We supply home-help equipment to older people living alone and to families with young children.
We need a voice-controlled home companion robot that drives to whoever calls, turns and nods its head, moves two arms and offers its services on a belly screen.

1. Volume: 200 a year, built to order.
2. Size: at most 430 mm across with the arms hanging, 750 to 950 mm tall, under 14 kg.
3. Screen: portrait touch screen of at least 6.5 inches, its centre 450 to 650 mm above the floor, readable from an armchair. It also makes video calls.
4. Travel: at least 0.4 m/s in dry, heated rooms, over 10 mm door sills both ways and up 1:12 ramps. It must not drive down stairs or into feet and pets.
5. Gestures: head turning 50° and nodding 12° each way; arms swinging forward 80°. The arms carry nothing.
6. Rough handling: nothing breaks under a 35 N sideways pull near an arm's tip, a 200 N blow on the stop button or a 200 N lean on the head. A pushed arm or head gives way.
7. Stability: it stays up under a 40 N pull at head height.
8. Emergency stop: works even if the software hangs.
9. Power: four hours on a charge. It must fit our dock: two contacts 59 mm apart and 57 mm above the floor, an infrared beacon midway between them, 14.6 V and 4 A.
10. Service: the battery is changed with hand tools, without opening the upper body.
11. Cost: parts and labour under 1,400 euros each; all tooling together under 45,000 euros.
12. Making: we are a small equipment builder with assembly benches and a general workshop. Local suppliers offer casting, welding, machining, sheet work, extrusion, plastics moulding and forming, 3D printing, rubber parts, painting and circuit boards.

---

**What the brief asks in numbers**

I plan for 12 kg, so 118 N of weight. The ramp needs 118/12 = 9.8 N of thrust. The arm pull acts 184 mm below the shoulder: 35 × 0.184 = 6.4 N m. I take the lean on the head 40 mm off the neck's axis: 200 × 0.04 = 8 N m.

**Standing up on a small base**

1. *Stance.* Two driven wheels sit at mid-length with a caster in front and one behind, so the robot turns on the spot. Two wheels and a single caster would be cheaper, but even on the full 215 mm radius an equal triangle's edges lie only 107 mm from the centre. I add eight feet on a 165 mm radius, 5 mm clear of the floor. Their edges are at least 146 mm out.

2. *The 40 N pull isn't held yet.* Even at 14 kg and the least height, with soles 190 mm out and the head at 0.68 m, the robot tips at 137 × 0.19 / 0.68 = 38 N, before it leans. So far I keep the base at 382 mm, which suits crowded rooms, and put the battery and a 2.5 mm steel chassis low down. This must become a 430 mm base with feet near its rim, casters moved out with them to keep the feet off a ramp, a head at 0.68 m and ballast up to the mass limit. By the sum above that still falls short, and by more once the robot leans, so I must also ask the buyer for more width or mass.

**Keeping the tyres on the floor at a sill**

3. *One sprung rocker.* With rigid wheels, a caster on a 10 mm sill would lift the axle 5 mm and the tyres would lose the floor. Separately sprung wheels would let the tall body roll. Both drives therefore ride on one rocker, which lets them drop 10 mm and rise 9 mm. Two 1.9 N/mm springs, squeezed 21.5 mm, give 2 × 1.9 × 21.5 × 86/116 = 61 N at the tyres. The drives' own weight brings this to about 75 N.

4. *A low, distant pivot.* Reverse thrust unloads the tyres by 37/116 = 0.32 of itself. At a friction of 0.8 that leaves 0.8 × 75 / (1 + 0.8 × 0.32) = 48 N. The feet are acetal cones that reach 14 mm above the floor, so a sill meets a slope.

5. *Motors.* Each 100 mm wheel has a 12 V gearmotor rated 0.9 N m, so the pair gives 36 N. At 95 rpm the robot does 0.5 m/s. A 6802 bearing within the tyre's width takes most of the wheel load off the gearbox.

6. *Edges and feet.* Five cliff sensors look 40° down from 87 mm high and see the floor at 169 + 87/tan 40° = 273 mm from the axis. Five ultrasonic rangers, 56 mm up in the skirt, watch for feet and pets.

**Arms and a head that people will grab**

7. *Bearings take the load, servos the motion.* An arm on a servo's own output would put 6.4 N m of bending into a small plastic case. Instead, the neck and both shoulders each get the same turned aluminium housing with two 6804 bearings, 11 mm between centres. The worst case is the lean: 8 / 0.011 = 730 N per bearing, against a static rating of about 2,300 N.

8. *Shoulders.* An arm of about 0.17 kg needs 0.17 × 9.81 × 0.075 = 0.13 N m; the servo is rated 0.5. An Oldham coupling allows 0.7 mm of misalignment. A push of 1.5/0.194 = 8 N at the tip turns the servo. Beyond that, a sprung detent lets go at an estimated 2 N m, and the arm is clicked back by hand.

9. *Neck.* A servo on the pan axis would block the head's cables, so the neck is hollow and driven from the side. A 2:1 gear stage turns 130° between stops into 260° at the servo, which has 270°.

10. *Nod.* The head tilts about its own centre, so its gap to the shoulders never closes on a finger. Even with its 0.45 kg sitting 30 mm off the axis, it needs 0.13 N m against 0.5. Under a lean the servo gives way, and at 16.5° the head carrier rests on lands of the yoke.

**A screen for the armchair**

11. The 7.5 inch display sits 551 mm up and leans back 23°. It is taped to an aluminium bracket on two steel channel rails, so a touch pushes on the column and not on the cover.

**Covers within the tooling budget**

12. *Large covers are vacuum formed.* Injection moulds for half-metre body shells, a base cover and a skirt would overrun 45,000 euros. Forming needs only plugs. In return it asks for 3 mm walls, at least 2° of draft and no undercuts. The body therefore splits front and rear, and printed collars close its top.

13. *Three small moulds.* The two head shells and the visor are injection moulded, since they need fine edges, lips and screw wells.

14. *Small pieces.* Sensor holders, eyes, ear caps and arms are printed in PA12, which needs no tooling. Sheet parts are laser-cut and bent; shafts, hubs and housings are turned.

15. *Loose tolerances where forming is loose.* The body shells may end 2 mm high or low, so their upper screws and the display bracket have slots.

**Power and stopping**

16. A 12.8 V, 10 Ah lithium iron phosphate pack holds 128 Wh. At 25 W that is 5.1 h, which leaves a reserve above four.

17. The stop button cuts the relay coils directly. One relay drops the drive supply, and two more short the wheel motors. Its ledge faces upward, 20° from the vertical. A 30 N press tips with 30 × 0.34 × 0.615 = 6 N m, against 11 N m from its downward part and the 43 N of weight that the tyres leave on the casters.

18. The main bought parts are four servos of one type, gearmotors, wheels, casters, battery, computer, display, cameras, microphones, speakers and sensors. I design the motion board and the face board.

19. Cables climb inside the rails, held by combs. Six go up through a nylon bush in the neck, where they twist. The skirt's leads are clipped to its wall, away from the casters, and end in one plug.

**Order of assembly**

- Casters and cliff sensors on the chassis, then the rocker, deck and battery.
- Skirt and feet, motion board, base cover and light ring.
- Rails with their shoulder units, braces, neck unit, then the display bracket with the computer.
- Yoke, tilt servo and head.
- Front shell, display and oval panel; rear shell; arms last.

**Service**

- Battery: unplug the skirt, remove eight foot screws and four skirt screws, then four cradle screws. The battery drops out below.
- Fuse and motion board: behind the rear shell.
- Neck and head: with both shells off, they lift away on four screws.

**Check against the brief**

- Volume: met; forming plugs, three small moulds and untooled printed, cut and turned parts suit 200 a year.
- Voice control and driving to the caller: not shown. Microphones and cameras are fitted, but how the robot finds the caller and its way has to be worked out.
- Size: met, 382 mm across against 430 and 850 mm tall against 750 to 950. Mass: 12 kg by estimate against 14, to be weighed.
- Screen and calls: met, 7.5 inches against 6.5, at 551 mm against 450 to 650, with a call camera, four microphones and two speakers. Reading from an armchair isn't shown; the letter size must be set for it. A head 0.1 m lower brings the screen to about 450 mm, the least allowed, so its height must then be checked again.
- Speed: met by calculation, 0.5 m/s against 0.4.
- Sills: to be tested, above all backwards. A 10 mm edge asks a friction of 30/40 = 0.75 against my 0.8; if the tyres slip, they must be larger or grippier. Ramp: thrust met, 36 N against 9.8; clearance of the feet at its foot to be tested.
- Stairs, feet and pets: to be tested. Braking is estimated at 60 mm; the front beam lands 157 mm ahead of its caster, the rear ones 108 mm beyond theirs.
- Dry rooms: met; there are no seals for wet floors.
- Gestures: met, head ±60° and ±15° against 50° and 12°, arms 90° forward against 80°.
- Arm pull: to be tested. The detent springs hold about 250 × 0.014 = 3.5 N m, so at 6.4 N m the arm cants on its spigot. I must first work out the stress there and in the printed plate with the springs flat, and widen the clutch if it is too high.
- Blow on the button: strength to be tested. A steady 200 N doesn't tip the robot forward over its front feet: 200 × 0.34 × 0.615 = 42 N m against 188 × 0.266 + 43 × 0.16 = 57. With the ledge 30° from the vertical it would, by 61 against 53.
- Lean on the head: to be tested at the printed lands, once their stress under 8/0.017 = 470 N is worked out.
- Giving way: to be tested. The servos turn back under a push along their motion; sideways, an arm yields only as far as its detent springs let it.
- 40 N at the head: missed. I estimate 16 to 20 N, so a child's full pull can topple it.
- Emergency stop: independent of software, but not yet met. There is no friction brake, so on a ramp the robot creeps. Each drive needs a spring-applied brake, held open by the stop loop, for 137/12 × 0.05 / 2 = 0.29 N m at the wheel at the very least, and more with any added mass; its room and current have to be worked out.
- Four hours: met by calculation without the brakes. With a tenth of the pack kept in reserve, they may together draw 0.9 × 128/4 − 25 = 3.8 W. Dock: spacing and height met, with contact tips 2 × 188 × sin 9° = 59 mm apart and 57 mm up. They lie 5 mm inside the base's rim, so I must ask the buyer how far the dock's contacts reach. Battery change: met, 16 screws.
- Cost and tooling: not costed, which must be done against 1,400 and 45,000 euros before release. Formed covers, one servo type, one shared bearing unit and printed small parts serve them.
- Making: met by the local trades, except for the rocker springs and the zinc on the steel sheet parts, which need a spring maker and a plater.

**Next**

The model that follows has neither the new base nor the brakes yet, and all three steps hold up its release:

1. Ask the buyer for more width or mass, redraw the robot lower, wider and heavier, then pull a weighted dummy at head height.
2. Choose the brakes and try a stop on the ramp.
3. Lean on the stop button with 200 N.

design.py (build123d, millimetres) builds the pieces and their assembly, and ends with product, the parts list, where each made piece names the folder of its shop programs. Its other words: bodies: what moves as one, the first standing still; joins: how the copies of a body hold; joints: a tree, each at 0 in the pose drawn; stops: copies that meet at the end of a range; couples: gears, screws, belts and cables; rolls: how it runs on the floor; springs: their two ends; cables: drawn only; order: each copy with the way it comes from, and how far; show: about six seconds of the product at work; along: threaded on before the wire is fixed; yearly: how many are made in a year; spec: the ratings, loads, sizes and flows of such a product; drives: what moves each axis; tools: tool points with their payload. Part 1 of 4:

FILE: design.py
"""Home companion robot: two driven wheels, a head that pans and tilts, two paddle arms and a belly screen.

The robot faces -y. Copy 1 of a pair is on its left (+x), copy 2 on its right.
"""
import functools
import math
from bisect import bisect
from itertools import accumulate

from build123d import *


X, Y, Z = Vector(1, 0, 0), Vector(0, 1, 0), Vector(0, 0, 1)
LOW = (Align.CENTER, Align.CENTER, Align.MIN)
HIGH = (Align.CENTER, Align.CENTER, Align.MAX)


def corners(x, y, about=(0, 0)):
    return [(about[0] + i * x, about[1] + j * y) for i in (1, -1) for j in (1, -1)]


def polar(radius, *angles):
    return [(radius * math.cos(math.radians(a)), radius * math.sin(math.radians(a))) for a in angles]


def facing(point, way):
    return Location(Plane(point, z_dir=way))


# ---- Shop standards
CLEAR = {2.2: 2.5, 2.9: 3.2, 3: 3.4, 3.5: 4, 4: 4.5, 5: 5.5}  # clearance holes
PILOT = {2.2: 1.7, 2.9: 2.3, 3.5: 2.8}  # pilot holes of tapping screws
COUNTERSINK = 6.8  # for M3
CLINCH = {3: 4.2, 4: 5.4, 5: 6.4}  # holes of clinch nuts and standoffs: no sheet thinner than its screw is tapped
PLATE, SHEET, PCB = 2.5, 1.5, 1.6
WALL = 3  # formed shells
LEAD = 0.5  # lead-in chamfers
SLIP = 0.05  # play of a turned pilot
PRESS, SEAT = 0.02, 0.01  # interference of dowels, and of a pressed bearing ring
GLUE = 0.1  # bond line
SEAM = 0.25  # gap round a cover
EASE = 0.3  # play of a printed fit

# ---- Running gear
WHEEL_D, WHEEL_W, WHEEL_WEB, WHEEL_DISH, TRACK = 100, 24, 6, 8, 260
AXLE_Z = WHEEL_D / 2
MOTOR_X, MOTOR_OFFSET, MOTOR_BOSS, SHAFT_D, SHAFT_FLAT = 97, 7, 12, 6, 2.5  # 37 mm gearmotor with a 6 mm D-shaft
MOTOR_HOLES = [(MOTOR_OFFSET + x, y) for x, y in polar(31 / 2, -90, -30, 30, 90)]
AXLE_BEARING = (15, 24, 5, 17.9)  # 6802: bore, outside, width, inner ring
HUB_AT, HUB_BOSS_D, HUB_FLANGE_D, HUB_FLANGE_T, HUB_PILOT_D, HUB_BORE, HUB_GRUBS = 7, 14.8, 40, 6, 12, 17, (5, 11)
HUB_FACE = (TRACK - WHEEL_WEB) / 2 + WHEEL_DISH - MOTOR_X - HUB_AT
HUB_SHOULDER, HUB_LENGTH = HUB_FACE - HUB_FLANGE_T - 1, HUB_FACE + WHEEL_WEB
WHEEL_HOLES = polar(14, 45, 135, 225, 315)
BLOCK_D, BLOCK_FLANGE_D, BLOCK_FLANGE_T, BLOCK_BORE, BLOCK_FIT = 27.5, 50, 4, 21, 0.03
BLOCK_LENGTH = HUB_AT + HUB_SHOULDER - PLATE
CHASSIS_Z, CHASSIS_R = 72, 173
CHASSIS_TOP = CHASSIS_Z + PLATE
CASTER_Y, CASTER_D, CASTER_TRAIL, CASTER_PITCH = 132, 50, 16, 19
STUD_D, STUD_LENGTH = 4, 12  # clinch studs hold the casters
# Eight feet near the rim stand clear of the floor, and catch the robot before its weight passes the casters; their cones ride over a sill from any side
FEET, FOOT_LIFT, FOOT_D, FOOT_SOLE, FOOT_RAMP, FOOT_WELL = polar(165, 28, 68, 112, 152, 208, 248, 292, 332), 5, 38, 13, 9, (8.5, 4)
# Both drives ride on one trailing rocker, so that the body can't roll on its springs. The wheels drop 10 and rise 9.
# Its pivot lies low and far ahead, so that driving in reverse takes only a third of the thrust off the tyres' load
ROCKER_Y, ROCKER_Z, ROCKER_RANGE = -116, 37, (-5, 4.5)
ROCKER_FLOOR, ROCKER_SPAN, ROCKER_EYE, ROCKER_STOP = 19, (-42, 21), 10, 34  # underside and length of its floor; the stop's distance from the pivot
ROCKER_SCREW, BUSH, STOP_PLAY = (8, 10, 6, 11), (10, 4, 15, 1), 0.6  # ISO 7379: shoulder and thread; the bush's outside, length and flange
BUSH_PRESS = 0.05  # the polymer bush is made oversize for its reamed seat
HANGER_X, HANGER_Y, HANGER_FLANGE = MOTOR_X + PLATE + BUSH[3] + 0.2, ROCKER_Y + ROCKER_STOP / 2, 22
HANGER_HOLES = [(-12, y) for y in (ROCKER_STOP / 2, -ROCKER_STOP / 2)]
PEG_D, PEG_LENGTH = 8.7, 8  # M6 clinch standoffs seat the springs
SPRINGS = [(68, -30), (-68, -30)]  # 1.9 N/mm each: the tyres carry 75 N, and still 60 N with a caster on a 12.7 sill
SPRING_D, SPRING_WIRE, SPRING_COILS, SPRING_FREE, SPRING_FITTED = 15, 1.6, 12.5, 72, CHASSIS_Z - ROCKER_FLOOR - PLATE
DRIVE = Location(Plane((MOTOR_X, 0, AXLE_Z), x_dir=-Z, z_dir=X))
SIDES = [Rot(0, 0, 0), Rot(0, 0, 180)]

# ---- Cliff sensors. They look out under the base cover's edge, and see the floor at a radius of 273: 157 ahead of the front caster, 67 outside the tyres
CLIFF_ANGLES, CLIFF_R, CLIFF_Z, CLIFF_DIP, CLIFF_D, CLIFF_LENGTH = (270, 220, 320, 55, 125), 169, 87, 40, 12, 26
CLIFF = facing((CLIFF_R, 0, CLIFF_Z), X.rotate(Axis.Y, CLIFF_DIP))
HOLDER_T, HOLDER_W, HOLDER_SCREWS = 3, 22, [(161, 16), (161, -16)]
CLIFF_NOTCH_D, CLIFF_NOTCH_Z = 20, 78

# ---- Battery, deck and motion board
POSTS, SKIRT_POST, DECK_POST = [(72, -68), (-72, -68), (88, 47), (-88, 47)], 50, 70
DECK_Z, DECK_R = CHASSIS_TOP + DECK_POST, 134
DECK_TOP = DECK_Z + PLATE
PAD, PAD_SQUEEZED, PAD_X = (20, 50, 6), 4, 62
BATTERY, BATTERY_Y, BATTERY_PLAY = (151, 65, 95), 56.5, 0.5  # stands behind the axle, in a window of the chassis
BATTERY_Z = DECK_Z - PAD_SQUEEZED - BATTERY[2]
BATTERY_SOCKET = (-44, BATTERY_Y + BATTERY[1] / 2 + 8, BATTERY_Z + 8)
THERMISTOR_SOCKET = (-56, *BATTERY_SOCKET[1:])
CRADLE_FOOT, CRADLE_W = 95, 53
CRADLE_HOLES = corners(POSTS[2][0], 20, (0, BATTERY_Y))
DECK_GROMMETS, CHASSIS_GROMMETS, GROMMET_D = [(72, -46), (-72, -46)], [(0, -56), (-50, 122)], 25
SKIRT_PLUG, SKIRT_PLUG_AT = (17, 10), (52, 112)
BOARD, BOARD_MIDDLE, BOARD_CORNER, BOARD_HOLES, BOARD_POST = (116, 148), (0, 10), 3, corners(53, 59), 10
BOARD_Z = DECK_Z + BOARD_POST
SOCKETS = {
    "battery": (-40, 57), "main switch": (-13, 57), "ring": (17, 57), "skirt": (35, 57), "thermistor": (-50, 77), "stop": (-35, 77), "charge": (42, 77),
    "cliff 4": (51, 44), "pan servo": (51, 24), "tilt servo": (51, 11), "left servo": (51, -2), "left wheel": (51, -30),
    "cliff 5": (-51, 46), "computer": (-51, 28), "right servo": (-51, 8), "face": (-51, -9), "right wheel": (-51, -30),
    "cliff 2": (-38, -57), "cliff 1": (-22, -57), "ranger": (0, -57), "motion": (18, -57), "cliff 3": (38, -57)}

# ---- Base
BASE_R, BASE_Z, BASE_FLAT_R, BASE_TOP = 191, 80, 148, DECK_TOP + WALL
BASE_DRAFT, BASE_OPENING_R = 4, 104
BASE_SCREWS = polar(111, *range(30, 360, 60))
SKIRT_FOOT, SKIRT_RIM, SKIRT_CORNER = (179, CHASSIS_Z - SKIRT_POST - WALL), (184, 84), 8
WHEEL_SLOT, CASTER_WELL_D = (32, 104, 6), 87
# Places on the skirt's wall: angle and height
CONTACT_Z, CONTACT_D, CONTACT_LIFT = 57, 8, 0.25  # the fittings' flanges lie on the formed wall at its thickest
CONTACTS = [(81, CONTACT_Z), (99, CONTACT_Z), (90, CONTACT_Z), (48, 40)]  # two charging contacts, the receiver of the dock's beacon between them, and the charging jack
LOW_RANGER_Z, LOW_RANGER_DEPTH = 56, 13
LOW_RANGERS = [(angle, LOW_RANGER_Z) for angle in (60, -40, -90, -140, -240)]  # three in front and two behind watch for feet, pets and toys; in the order of their chain
CLIP, CLIP_WALL, CLIP_Z = (10, 10, 7), 1.3, 66.4
CLIPS = [(77.5, CLIP_Z), (84.5, CLIP_Z), *((angle, LOW_RANGER_Z) for angle in (25, -10, -72, -108, -170, -205))]
RING_R, RING_TOP_R, RING_TOP, RING_WALL, RING_CROWN = 145, 130, 173, 1.8, 50
HOOP_R, HOOP_LIP_R, STRIP_Z, STRIP_LEDS = 119.5, 122, 161, 48
RING_OPENING_R = HOOP_LIP_R + 2 * EASE

# ---- Body. Rows: z, half width, depth in front, depth behind, fullness in front and behind
TORSO = [
    (165, 131, 131, 131, 2.05, 2.05), (173, 127, 127, 127, 2.05, 2.05), (200, 114, 115, 114, 2.05, 2.05),
    (225, 104, 106, 104, 2.1, 2.1), (258, 97, 99, 95, 2.1, 2.1), (300, 94, 98, 88, 2.1, 2.15),
    (340, 94, 110, 85, 2.05, 2.2), (380, 97, 131, 85, 2.05, 2.3), (420, 102, 155, 86, 2.35, 2.4),
    (445, 106, 174, 87, 2.6, 2.45), (470, 109, 180, 87, 2.85, 2.5), (500, 111, 172, 87, 3.1, 2.5),
    (530, 112, 157, 86, 3.25, 2.6), (560, 112, 136, 85, 3.3, 2.6), (590, 110, 113, 83, 3.3, 2.6),
    (615, 108, 92, 80, 3.25, 2.6), (635, 105, 76, 78, 3.15, 2.6), (665, 100, 53, 73, 3, 2.6),
    (680, 96, 43, 68, 2.9, 2.6), (690, 90, 36, 62, 2.7, 2.5), (697, 82, 30, 55, 2.5, 2.4), (703, 71, 22, 45, 2.3, 2.3)]
COLLAR = [TORSO[-2], TORSO[-1], (706, 60, 17, 37, 2.2, 2.2), (708, 44, 12, 27, 2.1, 2.1)]  # bonded to each shell and filled flush, as formed halves can't close over the top
TORSO_TOP, TORSO_DRAFT, RIM_FILLET = COLLAR[0][0], 2, 6
DISH_R, DISH_Z, NECK_GAP = 400, 706, 2
LAP_Z, LAP_T, LAP_RELIEF = 688, 2, 2  # each collar laps the inside of its shell by 9, and stays clear of the pan gears
LEAN = 23
FACE = Plane((0, -98, 547), x_dir=X, z_dir=(-Y).rotate(Axis.X, -LEAN))
OVAL, OVAL_FULL = (90.5, 132.5), (2.3, 2.5)  # half axes; fullness above and below
SCREEN, SCREEN_UP, SCREEN_BEVEL = (114, 152), 4, 2.5
LENS_D, LENS_AT, ANTENNA_AT = 7, 105, 122  # the camera for calls looks out above the screen
PIR_D, PIR_AT, PIR_PITCH = 21, -111.5, 14
PORT_D, PORT_Z = 15.5, 258
DISPLAY, FRAME_T, FRAME_LAP = (133, 173, 4), 6, 3  # 7.5 inch 3:4 module, whose active area is 114 x 152
FRAME_BACK = -WALL - FRAME_T
FRAME_SCREWS, TAPE, TAPE_X = corners(72, 55), (10, 120, 1.5), 44
COMPUTER, COMPUTER_HOLES, COMPUTER_POST, COMPUTER_ROW = (120, 90), corners(55, 40), 8, 38
WAIST_BOSS_X, RIB_H, TONGUE, WELL_BORE, SHELL_HOLE, SHELL_PLAY = 46, 20, 8, 9, 44, 2  # the shells stand on the light ring, and may end 2 high or low
PANEL_Z, PANEL_Y, PANEL_T, PANEL_WINDOW, SWITCH_X = 585, 72, 3.5, (96, 60, 8), 32
# The stop button faces upward on a ledge of the back, so that a blow on it goes down into the feet
STOP_LEAN, STOP_D, LEDGE_R = 20, 16, 19
STOP = Location((0, 100, 596), (-STOP_LEAN, 0, 0))
VENTS, VENT = range(470, 530, 10), (70, 5)

# ---- Column
RAIL_X, RAIL_HALF, RAIL_FLANGE, RAIL_SCREW_X = 78, 32, 16, 69
RAIL_FEET = corners(RAIL_X + 12, 16)
CHEEK_SCREWS, CHEEK_SLOT = (495, 565), CLEAR[4] + 2 * SHELL_PLAY
BRACE, BRACE_Z = (152, 106), 335
BRACE_HOLES = corners(RAIL_SCREW_X, 45)
COMB_Z, COMB_T, COMB_SCREWS = 340, 8, (6, -6)
LANES = [(-23, 4), (-12, 4), (0, 4), (12, 4.5), (23, 4.5)]  # y and diameter of the cables in each rail
NECK_Z, NECK_T = 666.5, 3  # underside and thickness of the neck plate
NECK_SCREW_Z, NECK_HALF = NECK_Z - 12, RAIL_HALF + 0.4  # the neck plate drops over the rails with 0.8 of play, and its screws spring their flanges out to it

# ---- The bearing unit and the servo that neck and shoulders share
BEARING = (20, 32, 7, 23.8)  # 6804
JOURNAL_D = BEARING[0] + SEAT  # k5
SPACER_D, SPACER_BORE, SPACER_H, LIP_D, LIP_T = 31.8, 24.8, 4, 29, 2
SLEEVE_BORE, SLEEVE_LEAD = BEARING[0] + 0.1, 0.3
STACK = 2 * BEARING[2] + SPACER_H
HOUSING_D, HOUSING_FLANGE_D, HOUSING_FLANGE_T, HOUSING_PCR, DOWEL_D = 38, 54, 6, 22, 4
DOWEL_HOLE = 4.1  # in the plates
HOUSING_SCREWS, HOUSING_DOWELS = polar(HOUSING_PCR, 45, 135, 225, 315), polar(HOUSING_PCR, 0, 180)
GROOVE_D, GROOVE_W, JOURNAL_END = 19, 1.3, 3.5  # DIN 471 20
SHOULDER_D, TRUNK_D = 24, 28
SERVO, SERVO_MID, SERVO_TAB, SERVO_TOP = (40, 20, 38), 10, 2.5, 7.5  # standard servo, holes on 48 x 10
SERVO_HOLES = corners(24, 5, (SERVO_MID, 0))
HORN_TOP, HORN_D, HORN_T, HORN_R, HORN_PIN = 13.5, 20, 2.5, 7, 3
HORN_PINS, HORN_TAPS, HORN_SCREW = polar(HORN_R, 90, 270), polar(HORN_R, 0, 180), (5.5, 2)
# Oldham coupling: the heads of two screws in the horn slide in one slot of a disc, and the shaft's two pins in the slots across it. The servo may lie 0.7 off the shaft
CROSS_D, CROSS_T, CROSS_FLOAT, CROSS_PLAY, CROSS_RELIEF, PEG_HEAD = 26, 3, 0.7, 0.1, 7.5, (5.5, 3)
CROSS_GAP = CROSS_T + 0.5
TONGUE_W, TONGUE_H = 12, 9  # the housing's stop tongue

# ---- Arms. Rows: z, inner face, outer face, half width
ARM = [
    (431, 109, 113, 5), (434, 109, 119, 11), (441, 110, 125, 16), (460, 112, 131, 22), (490, 113, 135, 26), (530, 114, 136, 29),
    (575, 114, 135, 30), (620, 112, 131, 29), (640, 111, 127, 26), (656, 109, 121, 19), (663, 107, 115, 12), (666, 106, 110, 5)]  # 2 clear of the body all through its swing
ARM_Z, ARM_WALL, ARM_RANGE = 625, 2.5, (-20, 90)
ARM_STOP, LUG_R, LUG_X = 95, (15, 19.5), (100, 114)  # pushed by hand either way, a lug of the arm meets the housing's tongue, in or out of its detent
STRIPE_Z, STRIPE_H, STRIPE_X, STRIPE_T = 619, 11, 119, 1.2
ARM_SCREW_Y, ARM_BOSS_X, ARM_SEAT_X = 19, 120, 121.5
ARM_RIB_X, ARM_RIB_Y, ARM_RIB_T = 125, 12.5, 3
TOE_X, TOE_Z, TOE = 114, 446, (3, 14, 6)  # the arm plate's toe, which the shell's tip hooks over
CLUTCH_X, CLUTCH_T, CLUTCH_D, CLUTCH_BORE, CLUTCH_TAP = 111, 4.5, 10, 10.2, 12
DISC, DISC_COUNT, DISC_FREE, DISC_FITTED = (10.2, 20, 0.5), 3, 1.15, 0.8  # DIN 2093 C 20 in series: 190 to 250 N
# Three unevenly spaced cones seat in one position only. They let go at about 2 N m, so a push turns the servo (1.5 N m), and only a blow or a wrench frees the arm
DETENTS, DETENT_D, DETENT_H = polar(10, 0, 100, 220), 5, 0.6
SHIM_D, CUP_D, CUP_T = 21.5, 16, 2
CLUTCH_FACE = CLUTCH_X - RAIL_X
DISC_AT = CLUTCH_FACE + CLUTCH_T + SHEET
CLUTCH_END = DISC_AT + math.ceil(DISC_COUNT * DISC_FREE + LEAD)  # the spigot guides the springs before they are squeezed
CUP_DEPTH = CLUTCH_END - DISC_AT - DISC_COUNT * DISC_FITTED
PIN_HOLE_DEPTH = 9
SHOULDER = Location(Plane((RAIL_X, 0, ARM_Z), x_dir=-Z, z_dir=X))
SERVO_AT = -JOURNAL_END - CROSS_GAP - HORN_TOP
MOUNT_T = 3

# ---- Neck
MODULE, GEAR_TEETH, PINION_TEETH, GEAR_T, BACKLASH, PINION_BORE, PINION_RIM = 1.5, 40, 20, 6, 0.15, 6, 1.5
PAN_RANGE, PAN_STOP, STOP_SLOT = 60, 65, 4.6
PINION_ANGLE = -15
PINION_AT = polar(MODULE * (GEAR_TEETH + PINION_TEETH) / 2, PINION_ANGLE)[0]
PAN_SERVO = Location((*PINION_AT, NECK_Z), (0, 0, 90))
PAN_HOUSING = Location((0, 0, NECK_Z), (180, 0, 0))
GEAR_AT = HORN_TOP
GEAR_SCREWS, PINION_HOLES = polar(17.5, 0, 90, 270), HORN_TAPS
NECK_FLANGE_D, NECK_FLANGE_T, NECK_BORE, NECK_TAP = 42, 3, 14, 8
NECK_FOOT, NECK_TOP = NECK_Z - STACK - JOURNAL_END, 722
YOKE_SCREWS, YOKE_T, YOKE_CHEEK = polar(10.5, 45, 135, 225, 315), 6, (27.5, 32)
TILT_RANGE, TILT_STOP, TILT_LANDS = 15, 16.5, ((-25, -19), (14, 20))  # at the stops the head carrier's front rests on two lands of each cheek
TILT_BEARING, TILT_SEAT = (5, 16, 5, 8.5), 16.03  # 625, bonded in a reamed seat
TILT_JOURNAL, TILT_BORE, NUT_POCKET = 19.95, 20.03, (8.3, 2)
COUPLING_D, COUPLING_T, COUPLING_X, COUPLING_HOLES = 36, 2.5, 40.5, polar(14.5, 90, 270)
SHIELD_W, SHIELD_T, SHIELD_GAP, SHIELD_ANGLES = 38, 1.6, 0.8, (-48, 53)  # shuts the head's neck slot from inside

# ---- Head, in a frame that is raked upward with the face
HEAD_Z, HEAD_HALF, HEAD_R, HEAD_WALL, RAKE, HEAD_DRAFT = 778.5, 112, 68.5, 2.5, 16, 2
HEAD = Location((0, 0, HEAD_Z), (-RAKE, 0, 0))  # it tilts about the egg's own axis, so its gap to the shoulders never closes
VISOR, VISOR_UP, VISOR_T, LEDGE = (155, 82, 13), 2, 1.5, 4
MASK_FRONT, MASK_T, LENS_HOLE, REMOTE_SLOT, REMOTE_UP = VISOR_T + GLUE, 1.2, 16, (40, 8), 20
MASK_BACK = MASK_FRONT + MASK_T
EYE, EYE_X, EYE_UP = (16, 24.5), 42, 13
EAR_X, EAR_R, EAR_TIP = 98.5, 32, 110
EAR_KEY_R, EAR_KEY_W = 30.7, 8
CROWN_R, CROWN_PROUD = 38, 3
HEAD_BOSSES, HEAD_BOSS_Y = corners(48, 49), -17
HEAD_WELLS, WELL_Y, WELL_D = corners(48, 24), 34, 7
CARRIER_CHEEK, CARRIER_FRONT, CARRIER_T, CARRIER_BAR, BOARD_Y = (33, 38), -30, 3, 4, -36
CROWN_SCREW, MIC_Z, MIC_SCREWS, MIC_PORTS = (32.5, 40), 56, polar(10, 90, 270), polar(20, 45, 135, 225, 315)
FACE_BOARD, FACE_HOLES = (108, 26), [(26, 0), (-26, 0)]
CAMERA_UP, CAMERA_HOLES = -13, [(12.5, 0), (-12.5, 0)]
SPEAKER_D, SPEAKER_X = 40, 99
TILT_SERVO = Location(Plane((YOKE_CHEEK[0] - CROSS_GAP - HORN_TOP, 0, HEAD_Z), x_dir=Y, z_dir=X))


# ======== Sketches and skins that several pieces share

def folded(path, thickness):
    """Section of a strip whose middle runs along path, bent square with an inside radius of one thickness."""
    points = [Vector(*p) for p in path]
    ways = [(b - a).normalized() for a, b in zip(points, points[1:])]
    lefts = [Z.cross(way) for way in ways]
    mitres = [lefts[0], *(a + b for a, b in zip(lefts, lefts[1:])), lefts[-1]]
    turns = [a.cross(b).Z for a, b in zip(lefts, lefts[1:])]
    with BuildSketch() as section:
        with BuildLine():
            for side in (1, -1):
                here, *bends, end = [p + m * side * thickness / 2 for p, m in zip(points, mitres)]
                for corner, turn, come, go in zip(bends, turns, ways, ways[1:]):
                    radius = thickness * (1 if turn * side > 0 else 2)
                    Line(here, corner - come * radius)
                    here = TangentArc(corner - come * radius, corner + go * radius, tangent=come) @ 1
                Line(here, end)
            for k in (0, -1):
                Line(points[k] + mitres[k] * thickness / 2, points[k] - mitres[k] * thickness / 2)
        make_face()
    return section.sketch


def turned(profile):
    """Half section for a revolve about Z, from (diameter, z) or (diameter, z, chamfer)."""
    points = [Vector(p[0] / 2, 0, p[1]) for p in profile]
    outline = []
    for k, p in enumerate(points):
        cut = profile[k][2] if len(profile[k]) > 2 else 0
        outline += [p + (q - p).normalized() * cut for q in (points[k - 1], points[(k + 1) % len(points)])] if cut else [p]
    return Face(Wire.make_polygon(outline))


def drilled(diameter, depth):
    """A blind hole from z = 0 down, with the drill's point."""
    return Solid.revolve(turned([(0, 0), (diameter, 0), (diameter, -depth), (0, -depth - 0.3 * diameter)]), 360, Axis.Z)


def gear_outline(teeth):
    """20 degree involute teeth, the first on +x."""
    pitch_r, pressure = MODULE * teeth / 2, math.radians(20)
    base_r, tip_r, root_r = pitch_r * math.cos(pressure), pitch_r + MODULE, pitch_r - 1.25 * MODULE

    def half_angle(r):
        roll = math.acos(min(base_r / r, 1))
        return math.degrees((math.pi * MODULE / 2 - BACKLASH) / (2 * pitch_r) + math.tan(pressure) - pressure - math.tan(roll) + roll)

    edges, flank = [], (root_r + 0.3 * MODULE, pitch_r, tip_r)
    for k in range(teeth):
        mid, step = 360 * k / teeth, 360 / teeth
        rise, fall = ([polar(r, mid + way * half_angle(r))[0] for r in flank] for way in (-1, 1))
        edges += [Edge.make_three_point_arc(*rise), Edge.make_line(rise[2], fall[2]), Edge.make_three_point_arc(*fall[::-1]),
                  Edge.make_three_point_arc(fall[0], *polar(root_r, mid + step / 2), *polar(flank[0], mid + step - half_angle(flank[0])))]
    return Face(Wire(edges))


def even(rows, count):
    """Rows at even steps, on curves that pass through the given ones without overshoot."""
    steps = [math.hypot(b[0] - a[0], max(abs(v - u) for u, v in zip(a[1:], b[1:]))) for a, b in zip(rows, rows[1:])]
    rates = [[(v - u) / h for u, v in zip(a, b)] for a, b, h in zip(rows, rows[1:], steps)]
    slopes = [rates[0], *([2 * p * q / (p + q) if p * q > 0 else 0 for p, q in zip(a, b)] for a, b in zip(rates, rates[1:])), rates[-1]]
    out = []
    for i in range(count):
        s, k = i * sum(steps) / (count - 1), 0
        while k < len(steps) - 1 and s > steps[k]:
            s, k = s - steps[k], k + 1
        t, h = s / steps[k], steps[k]
        out.append([(1 + 2 * t) * (1 - t) ** 2 * a + t * (1 - t) ** 2 * h * p + t * t * (3 - 2 * t) * b + t * t * (t - 1) * h * q
                    for a, b, p, q in zip(rows[k], rows[k + 1], slopes[k], slopes[k + 1])])
    return out


def arch(half, deep, full, draft=0, spans=16):
    """Evenly spaced points on half a superellipse, from +x over +y to -x; its sides lean in by draft."""
    turns = [k * math.pi / 400 for k in range(401)]
    rise = [deep * math.sin(t) ** (2 / full) if 0 < k < 400 else 0 for k, t in enumerate(turns)]
    fine = [Vector((half - math.tan(math.radians(draft)) * r) * math.copysign(abs(math.cos(t)) ** (2 / full), math.cos(t)), r) for t, r in zip(turns, rise)]
    run = [0, *accumulate((b - a).length for a, b in zip(fine, fine[1:]))]
    spots = [(bisect(run, s := run[-1] * k / spans) - 1, s) for k in range(1, spans)]
    return [fine[0], *(fine[i] + (fine[i + 1] - fine[i]) * ((s - run[i]) / (run[i + 1] - run[i])) for i, s in spots), fine[-1]]


def spline(points):
    return Edge.make_spline(points, parameters=list(range(len(points))))


def lofted(arches, wall=0):
    """A solid through level arches, each closed by its chord; with wall, the room inside that skin."""
    sections = []
    for i, line in enumerate(arches):
        curve, chord, points = spline(line), (line[-1] - line[0]).normalized(), []
        hand = math.copysign(1, (line[len(line) // 2] - line[0]).cross(chord).Z)
        for k, p in enumerate(line):
            inward = {0: chord, len(line) - 1: -chord}.get(k, Z.cross(curve.tangent_at(p)) * hand)
            up = arches[min(i + 1, len(arches) - 1)][k] - arches[max(i - 1, 0)][k]
            points.append(p + inward * wall * math.hypot(1, up.dot(inward) / up.Z))
        sections.append(Wire([spline(points), Edge.make_line(points[-1], points[0])]))
    return Solid.make_loft(sections)


def torso_arches(rows, side, count):
    """The front (-1) or rear (+1) halves of the body's sections."""
    halves = even([(r[0], r[1], r[2 + (side > 0)], r[4 + (side > 0)]) for r in rows], count)
    return [[Vector(p.X, side * p.Y, z) for p in arch(half, deep, full, TORSO_DRAFT)] for z, half, deep, full in halves]


@functools.cache
def torso_half(side, wall=0):
    return lofted(torso_arches(TORSO, side, 40), wall)


@functools.cache
def belly(wall=0):
    """The front half with its flat, leaning face and the rounded rim."""
    with BuildPart() as part:
        add(torso_half(-1, wall))
        split(bisect_by=FACE.offset(-wall), keep=Keep.BOTTOM)
        fillet(faces().filter_by(FACE)[0].edges(), RIM_FILLET - wall)
    return part.part


def layer(low, high):
    """All that lies between two heights."""
    return Solid.make_box(600, 600, high - low, Plane((-300, -300, low)))


def trimmed(side, top=TORSO_TOP - GLUE):
    """The room of a body shell: from the light ring up to top, and half a seam from its mate."""
    return Solid.make_box(400, 200, top - RING_TOP, Plane((-200, side * (100 + SEAM / 2) - 100, RING_TOP)))


def oval(grow=0):
    points = [p * way for way, full in zip((1, -1), OVAL_FULL) for p in arch(OVAL[0] + grow, OVAL[1] + grow, full)[:-1]]
    return Face(Wire([Edge.make_spline(points, periodic=True)]))


@functools.cache
def base_skin(wall=0, below=0):
    with BuildPart() as part:
        with BuildSketch(Plane.XZ):
            with BuildLine():
                side = Y.rotate(Axis.Z, BASE_DRAFT)
                flank = TangentArc((BASE_R, BASE_Z), (BASE_FLAT_R, BASE_TOP), tangent=side)
                foot = flank @ 0 - side * 40
                Polyline(flank @ 1, (-20, BASE_TOP), (-20, foot.Y), foot, flank @ 0)
            make_face()
            fillet(vertices().group_by(Axis.Y)[-1].sort_by(Axis.X)[-1], 10)
            offset(amount=-wall)
            with Locations((0, BASE_Z - below)):
                Rectangle(300, 300, align=Align.MIN, mode=Mode.INTERSECT)
        revolve(axis=Axis.Z)
    return part.part


@functools.cache
def skirt_skin(wall=0, beyond=0):
    with BuildPart() as part:
        with BuildSketch(Plane.XZ):
            rim = Vector(SKIRT_RIM) * 2 - Vector(SKIRT_FOOT)
            Polygon((-20, SKIRT_FOOT[1]), SKIRT_FOOT, rim, (-20, rim.Y), align=None)
            fillet(vertices().group_by(Axis.Y)[0].sort_by(Axis.X)[-1], SKIRT_CORNER)
            offset(amount=-wall)
            Rectangle(300, SKIRT_RIM[1] + beyond, align=Align.MIN, mode=Mode.INTERSECT)
        revolve(axis=Axis.Z)
    return part.part


def on_skirt(spots):
    """Places on the skirt's outer wall, looking outward, with +x level."""
    slope = (Vector(SKIRT_RIM) - Vector(SKIRT_FOOT)).normalized()
    return [Rot(0, 0, angle) * Location(Plane((SKIRT_FOOT[0] + (z - SKIRT_FOOT[1]) * slope.X / slope.Y, 0, z), x_dir=Y, z_dir=(slope.Y, 0, -slope.X))) for angle, z in spots]


def contact_places():
    return on_skirt(CONTACTS)


@functools.cache
def ring_skin(wall=0, below=0):
    with BuildPart() as part:
        with BuildSketch(Plane.XZ):
            with BuildLine():
                flank = RadiusArc((RING_R, BASE_TOP), (RING_TOP_R, RING_TOP), -RING_CROWN)
                foot = flank @ 0 - (flank % 0) * 25
                Polyline(flank @ 1, (-20, RING_TOP), (-20, foot.Y), foot, flank @ 0)
            make_face()
            fillet(vertices().group_by(Axis.Y)[-1].sort_by(Axis.X)[-1], 5)
            offset(amount=-wall)
            with Locations((0, BASE_TOP - below)):
                Rectangle(300, 300, align=Align.MIN, mode=Mode.INTERSECT)
        revolve(axis=Axis.Z)
    return part.part


@functools.cache
def head_skin(wall=0, side=-1):
    """The head's egg, wall inside its skin, with the surface's seam away from the front (-1) or rear (+1) half."""
    with BuildPart() as part:
        with BuildSketch():
            Ellipse(HEAD_HALF - wall, HEAD_R - wall)
            Rectangle(2 * EAR_X + 6, 200, align=(Align.CENTER, Align.MIN if side < 0 else Align.MAX), mode=Mode.INTERSECT)
        revolve(axis=Axis.X)
    return part.part


@functools.cache
def arm_skin(wall=0):
    """The arm's back, running 2 past its inner face; a room ends short of the solid tips."""
    rows = even(ARM, 24)[2:-2] if wall else even(ARM, 24)
    return lofted([[Vector(inner - 2 + p.Y, p.X, z) for p in arch(half, outer - inner + 2, 2.6, spans=12)] for z, inner, outer, half in rows], wall)


@functools.cache
def arm_side(shift=0):
    """All that lies between the body's middle and the arm's inner face."""
    line = [Vector(inner + shift, -50, z) for z, inner in even([(ARM[0][0] - 10, ARM[0][1] - 1), *(r[:2] for r in ARM[3:-2]), (ARM[-1][0] + 10, ARM[-1][1] - 1)], 9)]
    back = [line[-1], Vector(0, -50, line[-1].Z), Vector(0, -50, line[0].Z), line[0]]
    return Solid.extrude(Face(Wire([spline(line), *(Edge.make_line(a, b) for a, b in zip(back, back[1:]))])), Y * 100)


def stripe(grow=0):
    with BuildPart() as part:
        with BuildSketch(Plane.XZ), Locations((STRIPE_X + 15, STRIPE_Z)):
            RectangleRounded(30 + 2 * grow, STRIPE_H + 2 * grow, 3)
        extrude(amount=50, both=True)
    return part.part


# ======== Running gear

def make_chassis():
    with BuildPart() as part:
        with BuildSketch():
            Circle(CHASSIS_R)
            with BuildSketch(mode=Mode.SUBTRACT):  # wheels and bearing blocks rise through these
                with Locations((TRACK / 2, 0), (-TRACK / 2, 0)):
                    RectangleRounded(*WHEEL_SLOT)
                with Locations((MOTOR_X + 13, 0), (-MOTOR_X - 13, 0)):
                    RectangleRounded(30, BLOCK_FLANGE_D + 6, 4)
            with Locations((0, BATTERY_Y)):
                RectangleRounded(BATTERY[0] + 2 * BATTERY_PLAY, BATTERY[1] + 2 * BATTERY_PLAY, 2, mode=Mode.SUBTRACT)
            with Locations(SKIRT_PLUG_AT):
                Rectangle(SKIRT_PLUG[0] + EASE, SKIRT_PLUG[1] + EASE, mode=Mode.SUBTRACT)
        extrude(amount=PLATE)
        for holes, d in ((POSTS + FEET + hanger_screws(), CLEAR[4]), (CHASSIS_GROMMETS, GROMMET_D), (CRADLE_HOLES, CLINCH[4]), (caster_studs(-CASTER_Y) + caster_studs(CASTER_Y), STUD_D),
                         (SPRINGS, PEG_D), (holder_screws(), CLEAR[2.9])):
            with Locations(*holes):
                Hole(d / 2)
    return part.part


def hanger_screws():
    return [(s * (HANGER_X + x), HANGER_Y + s * y) for s in (1, -1) for x, y in HANGER_HOLES]


def holder_screws():
    return [tuple(Vector(at).rotate(Axis.Z, angle))[:2] for angle in CLIFF_ANGLES for at in HOLDER_SCREWS]


def caster_studs(y):
    return corners(CASTER_PITCH, CASTER_PITCH, (0, y))


def foot_outside():
    return [(FOOT_SOLE, 0), (FOOT_D, FOOT_RAMP), (FOOT_D, SKIRT_FOOT[1] - FOOT_LIFT, LEAD)]


def foot_inside():
    return [(CLEAR[4], SKIRT_FOOT[1] - FOOT_LIFT), (CLEAR[4], FOOT_WELL[1]), FOOT_WELL, (FOOT_WELL[0], 0)]


def make_foot():
    """Screwed through the skirt to a post of the chassis. Origin in its sole."""
    with BuildPart() as part:
        revolve(turned([*foot_outside(), *foot_inside()]), Axis.Z)
    return part.part


def make_rocker_hanger():
    """Origin under the chassis, in the face toward the rocker. One hole takes the pivot, the other the stop."""
    drop = ROCKER_Z - CHASSIS_Z
    with BuildPart() as part:
        section = folded([(PLATE / 2, drop - ROCKER_EYE), (PLATE / 2, -PLATE / 2), (-HANGER_FLANGE, -PLATE / 2)], PLATE)
        extrude(Plane.XZ * section, amount=ROCKER_STOP / 2 + ROCKER_EYE, both=True)
        fillet(edges().filter_by(Axis.X).group_by(Axis.Z)[0] + edges().filter_by(Axis.Z).group_by(Axis.X)[0], 5)
        with BuildSketch(Plane.YZ), Locations((ROCKER_STOP / 2, drop), (-ROCKER_STOP / 2, drop)):
            Circle(ROCKER_SCREW[2] / 2 + 0.1)
        extrude(amount=PLATE, mode=Mode.SUBTRACT)
        with Locations(*HANGER_HOLES):
            Hole(CLINCH[4] / 2)
    return part.part


def hub_profile():
    back, seat, journal = HUB_FACE - HUB_FLANGE_T, HUB_SHOULDER - AXLE_BEARING[2], AXLE_BEARING[0] + SEAT
    return [(HUB_BOSS_D, 0, LEAD), (HUB_BOSS_D, seat - 1), (journal, seat), (journal, HUB_SHOULDER), (AXLE_BEARING[3] - 0.4, HUB_SHOULDER), (AXLE_BEARING[3] - 0.4, back),
            (HUB_FLANGE_D, back, LEAD), (HUB_FLANGE_D, HUB_FACE, LEAD), (HUB_PILOT_D - SLIP, HUB_FACE), (HUB_PILOT_D - SLIP, HUB_LENGTH, LEAD)]


def make_wheel_hub():
    """Its bearing lies in the tyre's middle, and takes the wheel's load off the gearbox."""
    with BuildPart() as part:
        revolve(turned([(0, HUB_BORE + 0.3 * SHAFT_D), (SHAFT_D, HUB_BORE), (SHAFT_D, 0, LEAD), *hub_profile(), (0, HUB_LENGTH)]), Axis.Z)
        with Locations(*WHEEL_HOLES):
            Hole(4 / 2)
        with Locations(*[facing((0, 0, z), X) for z in HUB_GRUBS]):
            Cylinder(4 / 2, HUB_BOSS_D, align=LOW, mode=Mode.SUBTRACT)
    return part.part


def block_outside():
    return [(BLOCK_FLANGE_D, 0, LEAD), (BLOCK_FLANGE_D, BLOCK_FLANGE_T, LEAD), (BLOCK_D, BLOCK_FLANGE_T), (BLOCK_D, BLOCK_LENGTH, 0.3)]


def block_inside():
    seat, floor, pilot = AXLE_BEARING[1] + BLOCK_FIT, BLOCK_LENGTH - AXLE_BEARING[2], MOTOR_BOSS + BLOCK_FIT
    return [(seat, BLOCK_LENGTH, LEAD), (seat, floor), (BLOCK_BORE, floor), (BLOCK_BORE, BLOCK_FLANGE_T), (pilot, BLOCK_FLANGE_T), (pilot, 0, LEAD)]


def make_bearing_block():
    """Pilots on the gearmotor's boss, in line with the seat of the wheel's bearing. Origin on the axle, in the rocker's cheek; +x is down."""
    with BuildPart() as part:
        revolve(turned([*block_outside(), *block_inside()]), Axis.Z)
        with Locations(*MOTOR_HOLES):
            Hole(CLEAR[3] / 2)
        with Locations(*[facing((0, 0, HUB_AT - PLATE + z), X) for z in HUB_GRUBS]):
            Cylinder(CLEAR[4] / 2, BLOCK_D, align=LOW, mode=Mode.SUBTRACT)  # ways to the set screws
    return part.part


def make_rocker():
    """Carries both gearmotors, and guards them from below. Origin on the floor, under the axle."""
    half, floor, (front, back), top = MOTOR_X + PLATE / 2, ROCKER_FLOOR + PLATE / 2, ROCKER_SPAN, AXLE_Z + 16
    low, nose, heel = ROCKER_Z - ROCKER_EYE, ROCKER_Y - ROCKER_EYE, ROCKER_Y + ROCKER_STOP + 8
    slack = math.degrees(STOP_PLAY / 2 / ROCKER_STOP)
    with BuildPart() as part:
        extrude(Plane.XZ * folded([(-half, top + 1), (-half, floor), (half, floor), (half, top + 1)], PLATE), amount=1 - nose, both=True)
        with BuildSketch(Plane.YZ):
            Polygon((front, 0), (back, 0), (back, top), (-back / 2, top), (nose, ROCKER_Z + ROCKER_EYE - 1), (nose, low), (heel, low), (front, low + 3), align=None)
            fillet(vertices().group_by(Axis.X)[0] + vertices().group_by(Axis.Y)[-1], 8)
            with Locations((ROCKER_Y, ROCKER_Z)):
                Circle(BUSH[0] / 2, mode=Mode.SUBTRACT)
            with BuildLine(mode=Mode.PRIVATE):
                way = CenterArc((ROCKER_Y, ROCKER_Z), ROCKER_STOP, slack - ROCKER_RANGE[1], ROCKER_RANGE[1] - ROCKER_RANGE[0] - 2 * slack)
            SlotArc(way, ROCKER_SCREW[0] + STOP_PLAY, mode=Mode.SUBTRACT)
            with Locations((0, AXLE_Z)):
                SlotCenterPoint((0, top - AXLE_Z), (0, 0), MOTOR_BOSS + EASE, mode=Mode.SUBTRACT)  # the gearmotor's boss drops into it
                with Locations(*[(y, -x) for x, y in MOTOR_HOLES]):
                    Circle(CLEAR[3] / 2, mode=Mode.SUBTRACT)
        extrude(amount=2 * half, both=True, mode=Mode.INTERSECT)
        with Locations(*SPRINGS):
            Hole(PEG_D / 2)
    return part.part


def make_rocker_spring():
    with BuildPart() as part:
        Cylinder(SPRING_D / 2, SPRING_FITTED, align=LOW)
        Hole(SPRING_D / 2 - SPRING_WIRE)
    return part.part


def make_battery_cradle():
    """Screwed up under the chassis; it slides over the rear skirt posts. Origin on the robot's axis, in the chassis' underside."""
    x, floor, foot = BATTERY[0] / 2 + BATTERY_PLAY + SHEET / 2, BATTERY_Z - PAD_SQUEEZED - CHASSIS_Z - SHEET / 2, -SHEET / 2
    with BuildPart() as part:
        section = folded([(-CRADLE_FOOT, foot), (-x, foot), (-x, floor), (x, floor), (x, foot), (CRADLE_FOOT, foot)], SHEET)
        extrude(Plane.XZ.offset(-BATTERY_Y) * section, amount=CRADLE_W / 2, both=True)
        fillet(edges().filter_by(Axis.Z).filter_by(lambda e: abs(e.center().X) > CRADLE_FOOT - 1), 3)
        for holes, d in ((CRADLE_HOLES, CLEAR[4]), (POSTS[2:], 9)):
            with Locations(*holes):
                Hole(d / 2)
    return part.part


def make_cliff_holder():
    """Aims a cliff sensor out and down. It lies along +x from the robot's axis."""
    (r, side), foot = HOLDER_SCREWS[0], 4
    with BuildPart() as part:
        with BuildSketch(Plane.XY.offset(CHASSIS_TOP)), Locations((r - 1, 0)):
            RectangleRounded(14, 2 * side + 7, 3)
        extrude(amount=foot)
        with BuildSketch(Plane(CLIFF.position, x_dir=Y, z_dir=Plane(CLIFF).z_dir)):
            Circle(HOLDER_W / 2)
            Rectangle(HOLDER_W, HOLDER_W / 2 + 4, align=(Align.CENTER, Align.MAX))
            Circle(CLIFF_D / 2 + SEAM, mode=Mode.SUBTRACT)
        extrude(amount=-HOLDER_T)
        with Locations(*[(x, y, CHASSIS_TOP) for x, y in HOLDER_SCREWS]):
            Cylinder(3.5, 9, align=LOW)
            Hole(PILOT[2.9] / 2, depth=10)
    return part.part


def make_foam_pad():
    with BuildPart() as part:
        with BuildSketch():
            RectangleRounded(*PAD[:2], 3)
        extrude(amount=PAD[2])
    return part.part


def make_deck():
    with BuildPart() as part:
        with BuildSketch():
            Circle(DECK_R)
            with Locations(*[(0, s * y) for s in (1, -1) for y in (72, 84)]):
                SlotOverall(70, 6, mode=Mode.SUBTRACT)  # air rises through these
        extrude(amount=PLATE)
        for holes, d in ((POSTS, CLEAR[4]), (DECK_GROMMETS, GROMMET_D), (RAIL_FEET, CLINCH[5]), (BOARD_HOLES, CLINCH[3]), (BASE_SCREWS, CLINCH[4])):
            with Locations(*holes):
                Hole(d / 2)
    return part.part


def make_motion_board():
    with BuildPart() as part:
        with BuildSketch(), Locations(BOARD_MIDDLE):
            RectangleRounded(*BOARD, BOARD_CORNER)
        extrude(amount=PCB)
        with Locations(*BOARD_HOLES):
            Hole(3.2 / 2)
    return part.part


# ======== Base covers

def skirt_openings():
    """The rocker's window with both wheel slots, and the casters' wells."""
    with BuildSketch() as openings:
        with Locations((TRACK / 2, 0), (-TRACK / 2, 0)):
            RectangleRounded(*WHEEL_SLOT)
        with Locations((0, sum(ROCKER_SPAN) / 2)):
            Rectangle(TRACK, ROCKER_SPAN[1] - ROCKER_SPAN[0] + 12)
        with Locations((0, CASTER_Y), (0, -CASTER_Y)):
            Circle(CASTER_WELL_D / 2)
    return openings.sketch


def cliff_notches():
    return [Rot(0, 0, angle) * facing((SKIRT_RIM[0] + 1, 0, CLIFF_NOTCH_Z), X) for angle in CLIFF_ANGLES]


def make_skirt():
    with BuildPart() as part:
        add(skirt_skin())
        add(skirt_skin(WALL, 1), mode=Mode.SUBTRACT)
        with BuildSketch():
            add(skirt_openings())
            with Locations(*POSTS, *FEET):
                Circle(CLEAR[4] / 2)
        extrude(amount=SKIRT_FOOT[1] + 3 * WALL, mode=Mode.SUBTRACT)
        with Locations(*contact_places()):
            Cylinder(CONTACT_D / 2 + SEAM, 4 * WALL, mode=Mode.SUBTRACT)
        with Locations(*on_skirt(LOW_RANGERS)):
            Cylinder(PORT_D / 2 + SEAM, 4 * WALL, mode=Mode.SUBTRACT)
        with Locations(*cliff_notches()):
            Cylinder(CLIFF_NOTCH_D / 2, 4 * WALL, align=HIGH, mode=Mode.SUBTRACT)
    return part.part


def make_base_cover():
    with BuildPart() as part:
        add(base_skin())
        add(base_skin(WALL, 1), mode=Mode.SUBTRACT)
        Hole(BASE_OPENING_R, depth=2 * BASE_TOP)
        with Locations(*BASE_SCREWS):
            Hole(CLEAR[4] / 2, depth=2 * BASE_TOP)
    return part.part


def make_light_ring():
    with BuildPart() as part:
        add(ring_skin())
        add(ring_skin(RING_WALL, 1), mode=Mode.SUBTRACT)
        Hole(RING_OPENING_R, depth=2 * RING_TOP)
    return part.part


def make_led_hoop():
    """Clamps the base cover, carries the LED strip, and centres the ring and the body shells. Origin on the base cover."""
    top = RING_TOP - BASE_TOP
    with BuildPart() as part:
        with BuildSketch(Plane.XZ):
            Polygon((BASE_OPENING_R, 0), (HOOP_R, 0), (HOOP_R, top - 5), (HOOP_LIP_R, top - 3), (HOOP_LIP_R, top), (HOOP_LIP_R - 3, top + 6),
                    (HOOP_R - 2, top + 6), (HOOP_R - 2, PLATE), (BASE_OPENING_R, PLATE), align=None)
        revolve(axis=Axis.Z)
        with Locations(*BASE_SCREWS):
            Hole(CLEAR[4] / 2)
        with Locations((0, HOOP_R, STRIP_Z - BASE_TOP)):
            Box(20, 10, 8, mode=Mode.SUBTRACT)  # way of the strip's lead
    return part.part


# ======== Column

def make_rail():
    """Origin on the deck, in the web's outer face."""
    web, side, top = -SHEET / 2, RAIL_HALF - SHEET / 2, NECK_Z - DECK_TOP
    with BuildPart() as part:
        channel = Plane.XY.offset(14) * folded([(-RAIL_FLANGE, -side), (web, -side), (web, side), (-RAIL_FLANGE, side)], SHEET)
        extrude(channel, amount=top - 14 - 3, dir=Z)
        extrude(Plane.XZ * folded([(web, top), (web, SHEET / 2), (20, SHEET / 2)], SHEET), amount=26, both=True)
        fillet(edges().filter_by(Axis.Z).group_by(Axis.X)[-1], 4)
        with BuildSketch(Plane.YZ):
            with Locations((0, ARM_Z - DECK_TOP)):
                Circle(LIP_D / 2)
                with Locations(*HOUSING_SCREWS):
                    Circle(CLEAR[4] / 2)
                with Locations(*[(y, x) for x, y in HOUSING_DOWELS]):
                    Circle(DOWEL_HOLE / 2)
            with Locations(*[(0, z - DECK_TOP) for z in CHEEK_SCREWS]):
                Circle(CLINCH[4] / 2)
            with Locations(*[(y, COMB_Z - DECK_TOP) for y in COMB_SCREWS]):
                Circle(CLEAR[2.9] / 2)
            with Locations(*[(0, z) for z in range(80, 320, 75)]):
                SlotOverall(50, 20, rotation=90)  # cable windows
        extrude(amount=-SHEET, mode=Mode.SUBTRACT)
        with BuildSketch(Plane.XZ), Locations(*[(RAIL_SCREW_X - RAIL_X, z - DECK_TOP) for z in (NECK_SCREW_Z, PANEL_Z, *(BRACE_Z + z for _, z in BRACE_HOLES[:2]))]):
            Circle(CLINCH[4] / 2)
        extrude(amount=RAIL_HALF, both=True, mode=Mode.SUBTRACT)
        with Locations(*[(x - RAIL_X, y) for x, y in RAIL_FEET[:2]]):
            Hole(CLEAR[5] / 2)
    return part.part


def make_column_brace():
    """One in front and one behind close the two rails to a box."""
    with BuildPart() as part:
        with BuildSketch():
            RectangleRounded(*BRACE, 5)
            Circle(25, mode=Mode.SUBTRACT)
        extrude(amount=SHEET)
        with Locations(*BRACE_HOLES):
            Hole(CLEAR[4] / 2)
    return part.part


def make_cable_comb():
    """The cables snap into it, and it takes their weight off the plugs. Origin in the rail's web."""
    lane = RAIL_SCREW_X - RAIL_X + SHEET
    with BuildPart() as part:
        with BuildSketch():
            Rectangle(12.5, 2 * RAIL_HALF - 4 * SHEET, align=(Align.MAX, Align.CENTER))
            for y, d in LANES:
                with Locations((lane, y)):
                    Circle(d / 2, mode=Mode.SUBTRACT)
                    Rectangle(10, d - 1, align=(Align.MAX, Align.CENTER), mode=Mode.SUBTRACT)
        extrude(amount=COMB_T / 2, both=True)
        with Locations(*[facing((0, y, 0), X) for y in COMB_SCREWS]):
            Hole(PILOT[2.9] / 2, depth=10)
    return part.part


def pan_servo_taps():
    return [(PINION_AT[0] - y, PINION_AT[1] + x) for x, y in SERVO_HOLES]

def make_neck_plate():
    """Origin on the pan axis, in the underside. The servo slides in from the left with its pinion on, and the slot's end sets the mesh."""
    side = NECK_HALF + NECK_T / 2
    with BuildPart() as part:
        extrude(Plane.YZ * folded([(-side, -20), (-side, NECK_T / 2), (side, NECK_T / 2), (side, -20)], NECK_T), amount=RAIL_X, both=True)
        fillet(edges().filter_by(Axis.Y).group_by(Axis.Z)[0], 4)
        with BuildSketch():
            Circle(LIP_D / 2)
            with Locations((PINION_AT[0] - SERVO[1] / 2, PINION_AT[1] + SERVO_MID)):
                Rectangle(RAIL_X, SERVO[0] + 2 * EASE, align=(Align.MIN, Align.CENTER))
        extrude(amount=NECK_T, mode=Mode.SUBTRACT)
        for holes, d in ((HOUSING_SCREWS, CLEAR[4]), (HOUSING_DOWELS, DOWEL_HOLE), (pan_servo_taps(), 3)):
            with Locations(*holes):
                Hole(d / 2)
        with BuildSketch(Plane.XZ), Locations(*[(x, NECK_SCREW_Z - NECK_Z) for x in (RAIL_SCREW_X, -RAIL_SCREW_X)]):
            Circle(CLEAR[4] / 2)
        extrude(amount=2 * side, both=True, mode=Mode.SUBTRACT)
    return part.part


def make_display_bracket():
    """In the frame of the belly's face; its cheeks reach back to the rails."""
    side, plate = RAIL_X + SHEET / 2, FRAME_BACK - SHEET / 2
    screws = [FACE.to_local_coords(Z * z) for z in CHEEK_SCREWS]
    with BuildPart() as part:
        extrude(Plane.XZ * folded([(-side, -140), (-side, plate), (side, plate), (side, -140)], SHEET), amount=66, both=True)
        with BuildSketch(Plane.YZ):
            Polygon((-70, 0), (-70, -12), (-17, -125), (70, -88), (70, 0), align=None)
            fillet(vertices().sort_by(Axis.Y)[0], 8)
            with Locations((8, -57)):
                RectangleRounded(70, 44, 10, mode=Mode.SUBTRACT)
            with Locations(*[(p.Y, p.Z) for p in screws]):
                SlotOverall(CHEEK_SLOT, CLEAR[4], rotation=LEAN, mode=Mode.SUBTRACT)
        extrude(amount=2 * side, both=True, mode=Mode.INTERSECT)
        with BuildSketch(Plane.XY.offset(plate)):
            with Locations(*FRAME_SCREWS, *COMPUTER_HOLES):
                Circle(CLINCH[3] / 2)
            with GridLocations(42, 46, 2, 2):
                RectangleRounded(30, 34, 5)
        extrude(amount=SHEET, both=True, mode=Mode.SUBTRACT)
    return part.part


def housing_profile():
    return [(BEARING[1], STACK), (BEARING[1], 0, LEAD), (HOUSING_FLANGE_D, 0, LEAD), (HOUSING_FLANGE_D, HOUSING_FLANGE_T, LEAD),
            (HOUSING_D, HOUSING_FLANGE_T), (HOUSING_D, STACK + LIP_T + TONGUE_H, LEAD), (LIP_D, STACK + LIP_T + TONGUE_H), (LIP_D, STACK)]


def make_bearing_housing():
    """Holds two 6804 bearings between its lip and the plate that it is screwed to. At a shoulder, the tongue on its nose stops the arm."""
    with BuildPart() as part:
        revolve(turned(housing_profile()), Axis.Z)
        with BuildSketch(Plane.XY.offset(STACK + LIP_T)):
            Circle(HOUSING_D)
            Rectangle(HOUSING_D, TONGUE_W, align=(Align.MAX, Align.CENTER), mode=Mode.SUBTRACT)
        extrude(amount=TONGUE_H, mode=Mode.SUBTRACT)
        with Locations(*HOUSING_SCREWS):
            Hole(4 / 2)
        with Locations(*HOUSING_DOWELS):
            Hole((DOWEL_D - PRESS) / 2)
    return part.part


def make_bearing_spacer():
    """Between the outer rings; it keeps the sleeve near the axis until the shaft comes."""
    with BuildPart() as part:
        Cylinder(SPACER_D / 2, SPACER_H, align=LOW)
        Hole(SPACER_BORE / 2)
    return part.part


def make_bearing_sleeve():
    """Between the inner rings: the shaft is pressed in against a tube under the far ring, and no force goes through the balls."""
    with BuildPart() as part:
        revolve(turned([(SLEEVE_BORE, 0, SLEEVE_LEAD), (BEARING[3], 0), (BEARING[3], SPACER_H), (SLEEVE_BORE, SPACER_H, SLEEVE_LEAD)]), Axis.Z)
    return part.part


def shoulder_shaft_profile():
    return [(JOURNAL_D, -JOURNAL_END, LEAD), (JOURNAL_D, STACK), (SHOULDER_D - SLIP, STACK), (SHOULDER_D - SLIP, STACK + LIP_T + 1),
            (TRUNK_D, STACK + LIP_T + 1, LEAD), (TRUNK_D, CLUTCH_FACE, LEAD), (CLUTCH_D - SLIP, CLUTCH_FACE), (CLUTCH_D - SLIP, CLUTCH_END, LEAD)]


def circlip_groove(z):
    return turned([(GROOVE_D, z), (2 * GROOVE_D, z), (2 * GROOVE_D, z + GROOVE_W), (GROOVE_D, z + GROOVE_W)])


def make_shoulder_shaft():
    """Origin in the rail's outer face. Two pins take the coupling disc; the outer face has the dimples of the arm's detent."""
    with BuildPart() as part:
        revolve(turned([(0, -JOURNAL_END), *shoulder_shaft_profile(), (0, CLUTCH_END)]), Axis.Z)
        revolve(circlip_groove(-GROOVE_W), Axis.Z, mode=Mode.SUBTRACT)
        with Locations((0, 0, CLUTCH_END)):
            Cylinder(6 / 2, CLUTCH_TAP, align=HIGH, mode=Mode.SUBTRACT)
            add(drilled(5, CLUTCH_TAP + 3), mode=Mode.SUBTRACT)
        with Locations(*[facing((x, y, -JOURNAL_END), -Z) for x, y in HORN_PINS]):
            add(drilled(HORN_PIN - PRESS, PIN_HOLE_DEPTH), mode=Mode.SUBTRACT)
        with Locations(*[(x, y, CLUTCH_FACE) for x, y in DETENTS]):
            Cone(0, DETENT_D / 2, 0.3 * DETENT_D, align=HIGH, mode=Mode.SUBTRACT)
    return part.part


def make_coupling_disc():
    """The middle of the Oldham coupling. The long slot takes the horn's two screw heads, and widens round its retaining screw."""
    with BuildPart() as part:
        with BuildSketch():
            Circle(CROSS_D / 2)
            SlotCenterToCenter(2 * (HORN_R + CROSS_FLOAT), PEG_HEAD[0] + CROSS_PLAY, mode=Mode.SUBTRACT)
            Circle(CROSS_RELIEF / 2, mode=Mode.SUBTRACT)
            with Locations(*HORN_PINS):
                SlotCenterToCenter(2 * CROSS_FLOAT, HORN_PIN + CROSS_PLAY, rotation=90, mode=Mode.SUBTRACT)
        extrude(amount=CROSS_T)
        chamfer([edge for slot in faces().sort_by(Axis.Z)[-1].inner_wires().sort_by(SortBy.LENGTH)[:2] for edge in slot.edges()], LEAD)
    return part.part


def make_clutch_shim():
    with BuildPart() as part:
        Cylinder(SHIM_D / 2, SHEET, align=LOW)
        Hole(CLUTCH_BORE / 2)
    return part.part


def cup_inside():
    return [(CLUTCH_D + SLIP, -CUP_DEPTH), (CLUTCH_D + SLIP, 0), (6.5, 0), (6.5, CUP_T)]


def make_clutch_washer():
    """Cupped over the spigot; it seats on the shaft's end, which sets the springs' force."""
    with BuildPart() as part:
        revolve(turned([(CUP_D, CUP_T), (CUP_D, -CUP_DEPTH, LEAD), *cup_inside()]), Axis.Z)
    return part.part


def make_servo_mount():
    """In the shoulder's frame: a foot under the housing's screws, and two posts for the servo's tabs."""
    with BuildPart() as part:
        with BuildSketch(Plane.XY.offset(-SHEET)):
            Circle(HOUSING_FLANGE_D / 2)
            with Locations((SERVO_MID, 0)):
                RectangleRounded(SERVO[0] + 18, SERVO[1], 3)
        extrude(amount=-MOUNT_T)
        with BuildSketch(Plane.XY.offset(-SHEET)), Locations((SERVO_MID, 0)):
            RectangleRounded(SERVO[0] + 18, SERVO[1] - 2, 3)
            Rectangle(SERVO[0] + 1, SERVO[1], mode=Mode.SUBTRACT)
        extrude(amount=SERVO_AT + SHEET)
        Cylinder(CROSS_D / 2 + 2 * CROSS_FLOAT, JOURNAL_END + CROSS_GAP + HORN_T + 1, align=HIGH, mode=Mode.SUBTRACT)
        for holes, d in ((HOUSING_SCREWS, CLEAR[4]), (HOUSING_DOWELS, DOWEL_D + 2 * EASE)):
            with Locations(*holes):
                Hole(d / 2)
        with Locations(*[(x, y, SERVO_AT) for x, y in SERVO_HOLES]):
            Cylinder(PILOT[2.9] / 2, 8.5, align=LOW, mode=Mode.SUBTRACT)
    return part.part


# ======== Neck

def neck_profile():
    flange = GEAR_AT + GEAR_T
    return [(JOURNAL_D, -STACK - JOURNAL_END, LEAD), (JOURNAL_D, 0), (SHOULDER_D - SLIP, 0, 0.3), (SHOULDER_D - SLIP, flange), (NECK_FLANGE_D, flange, LEAD),
            (NECK_FLANGE_D, flange + NECK_FLANGE_T, LEAD), (TRUNK_D, flange + NECK_FLANGE_T), (TRUNK_D, NECK_TOP - NECK_Z, LEAD)]


def make_neck():
    """Hollow for the head's cables. Origin on the upper bearing."""
    with BuildPart() as part:
        revolve(turned([(NECK_BORE, -STACK - JOURNAL_END, LEAD), *neck_profile(), (NECK_BORE, NECK_TOP - NECK_Z, LEAD)]), Axis.Z)
        revolve(circlip_groove(-STACK - GROOVE_W), Axis.Z, mode=Mode.SUBTRACT)
        with Locations(*GEAR_SCREWS):
            Hole(CLEAR[3] / 2)
        with Locations(*[(x, y, NECK_TOP - NECK_Z) for x, y in YOKE_SCREWS]):
            Cylinder(3 / 2, NECK_TAP, align=HIGH, mode=Mode.SUBTRACT)
            add(drilled(2.5, NECK_TAP + 2), mode=Mode.SUBTRACT)
    return part.part


def stop_slot_angle():
    """Half the slot's arc: the stop pin meets its ends at PAN_STOP."""
    return PAN_STOP - math.degrees((STOP_SLOT - DOWEL_D) / 2 / HOUSING_PCR)
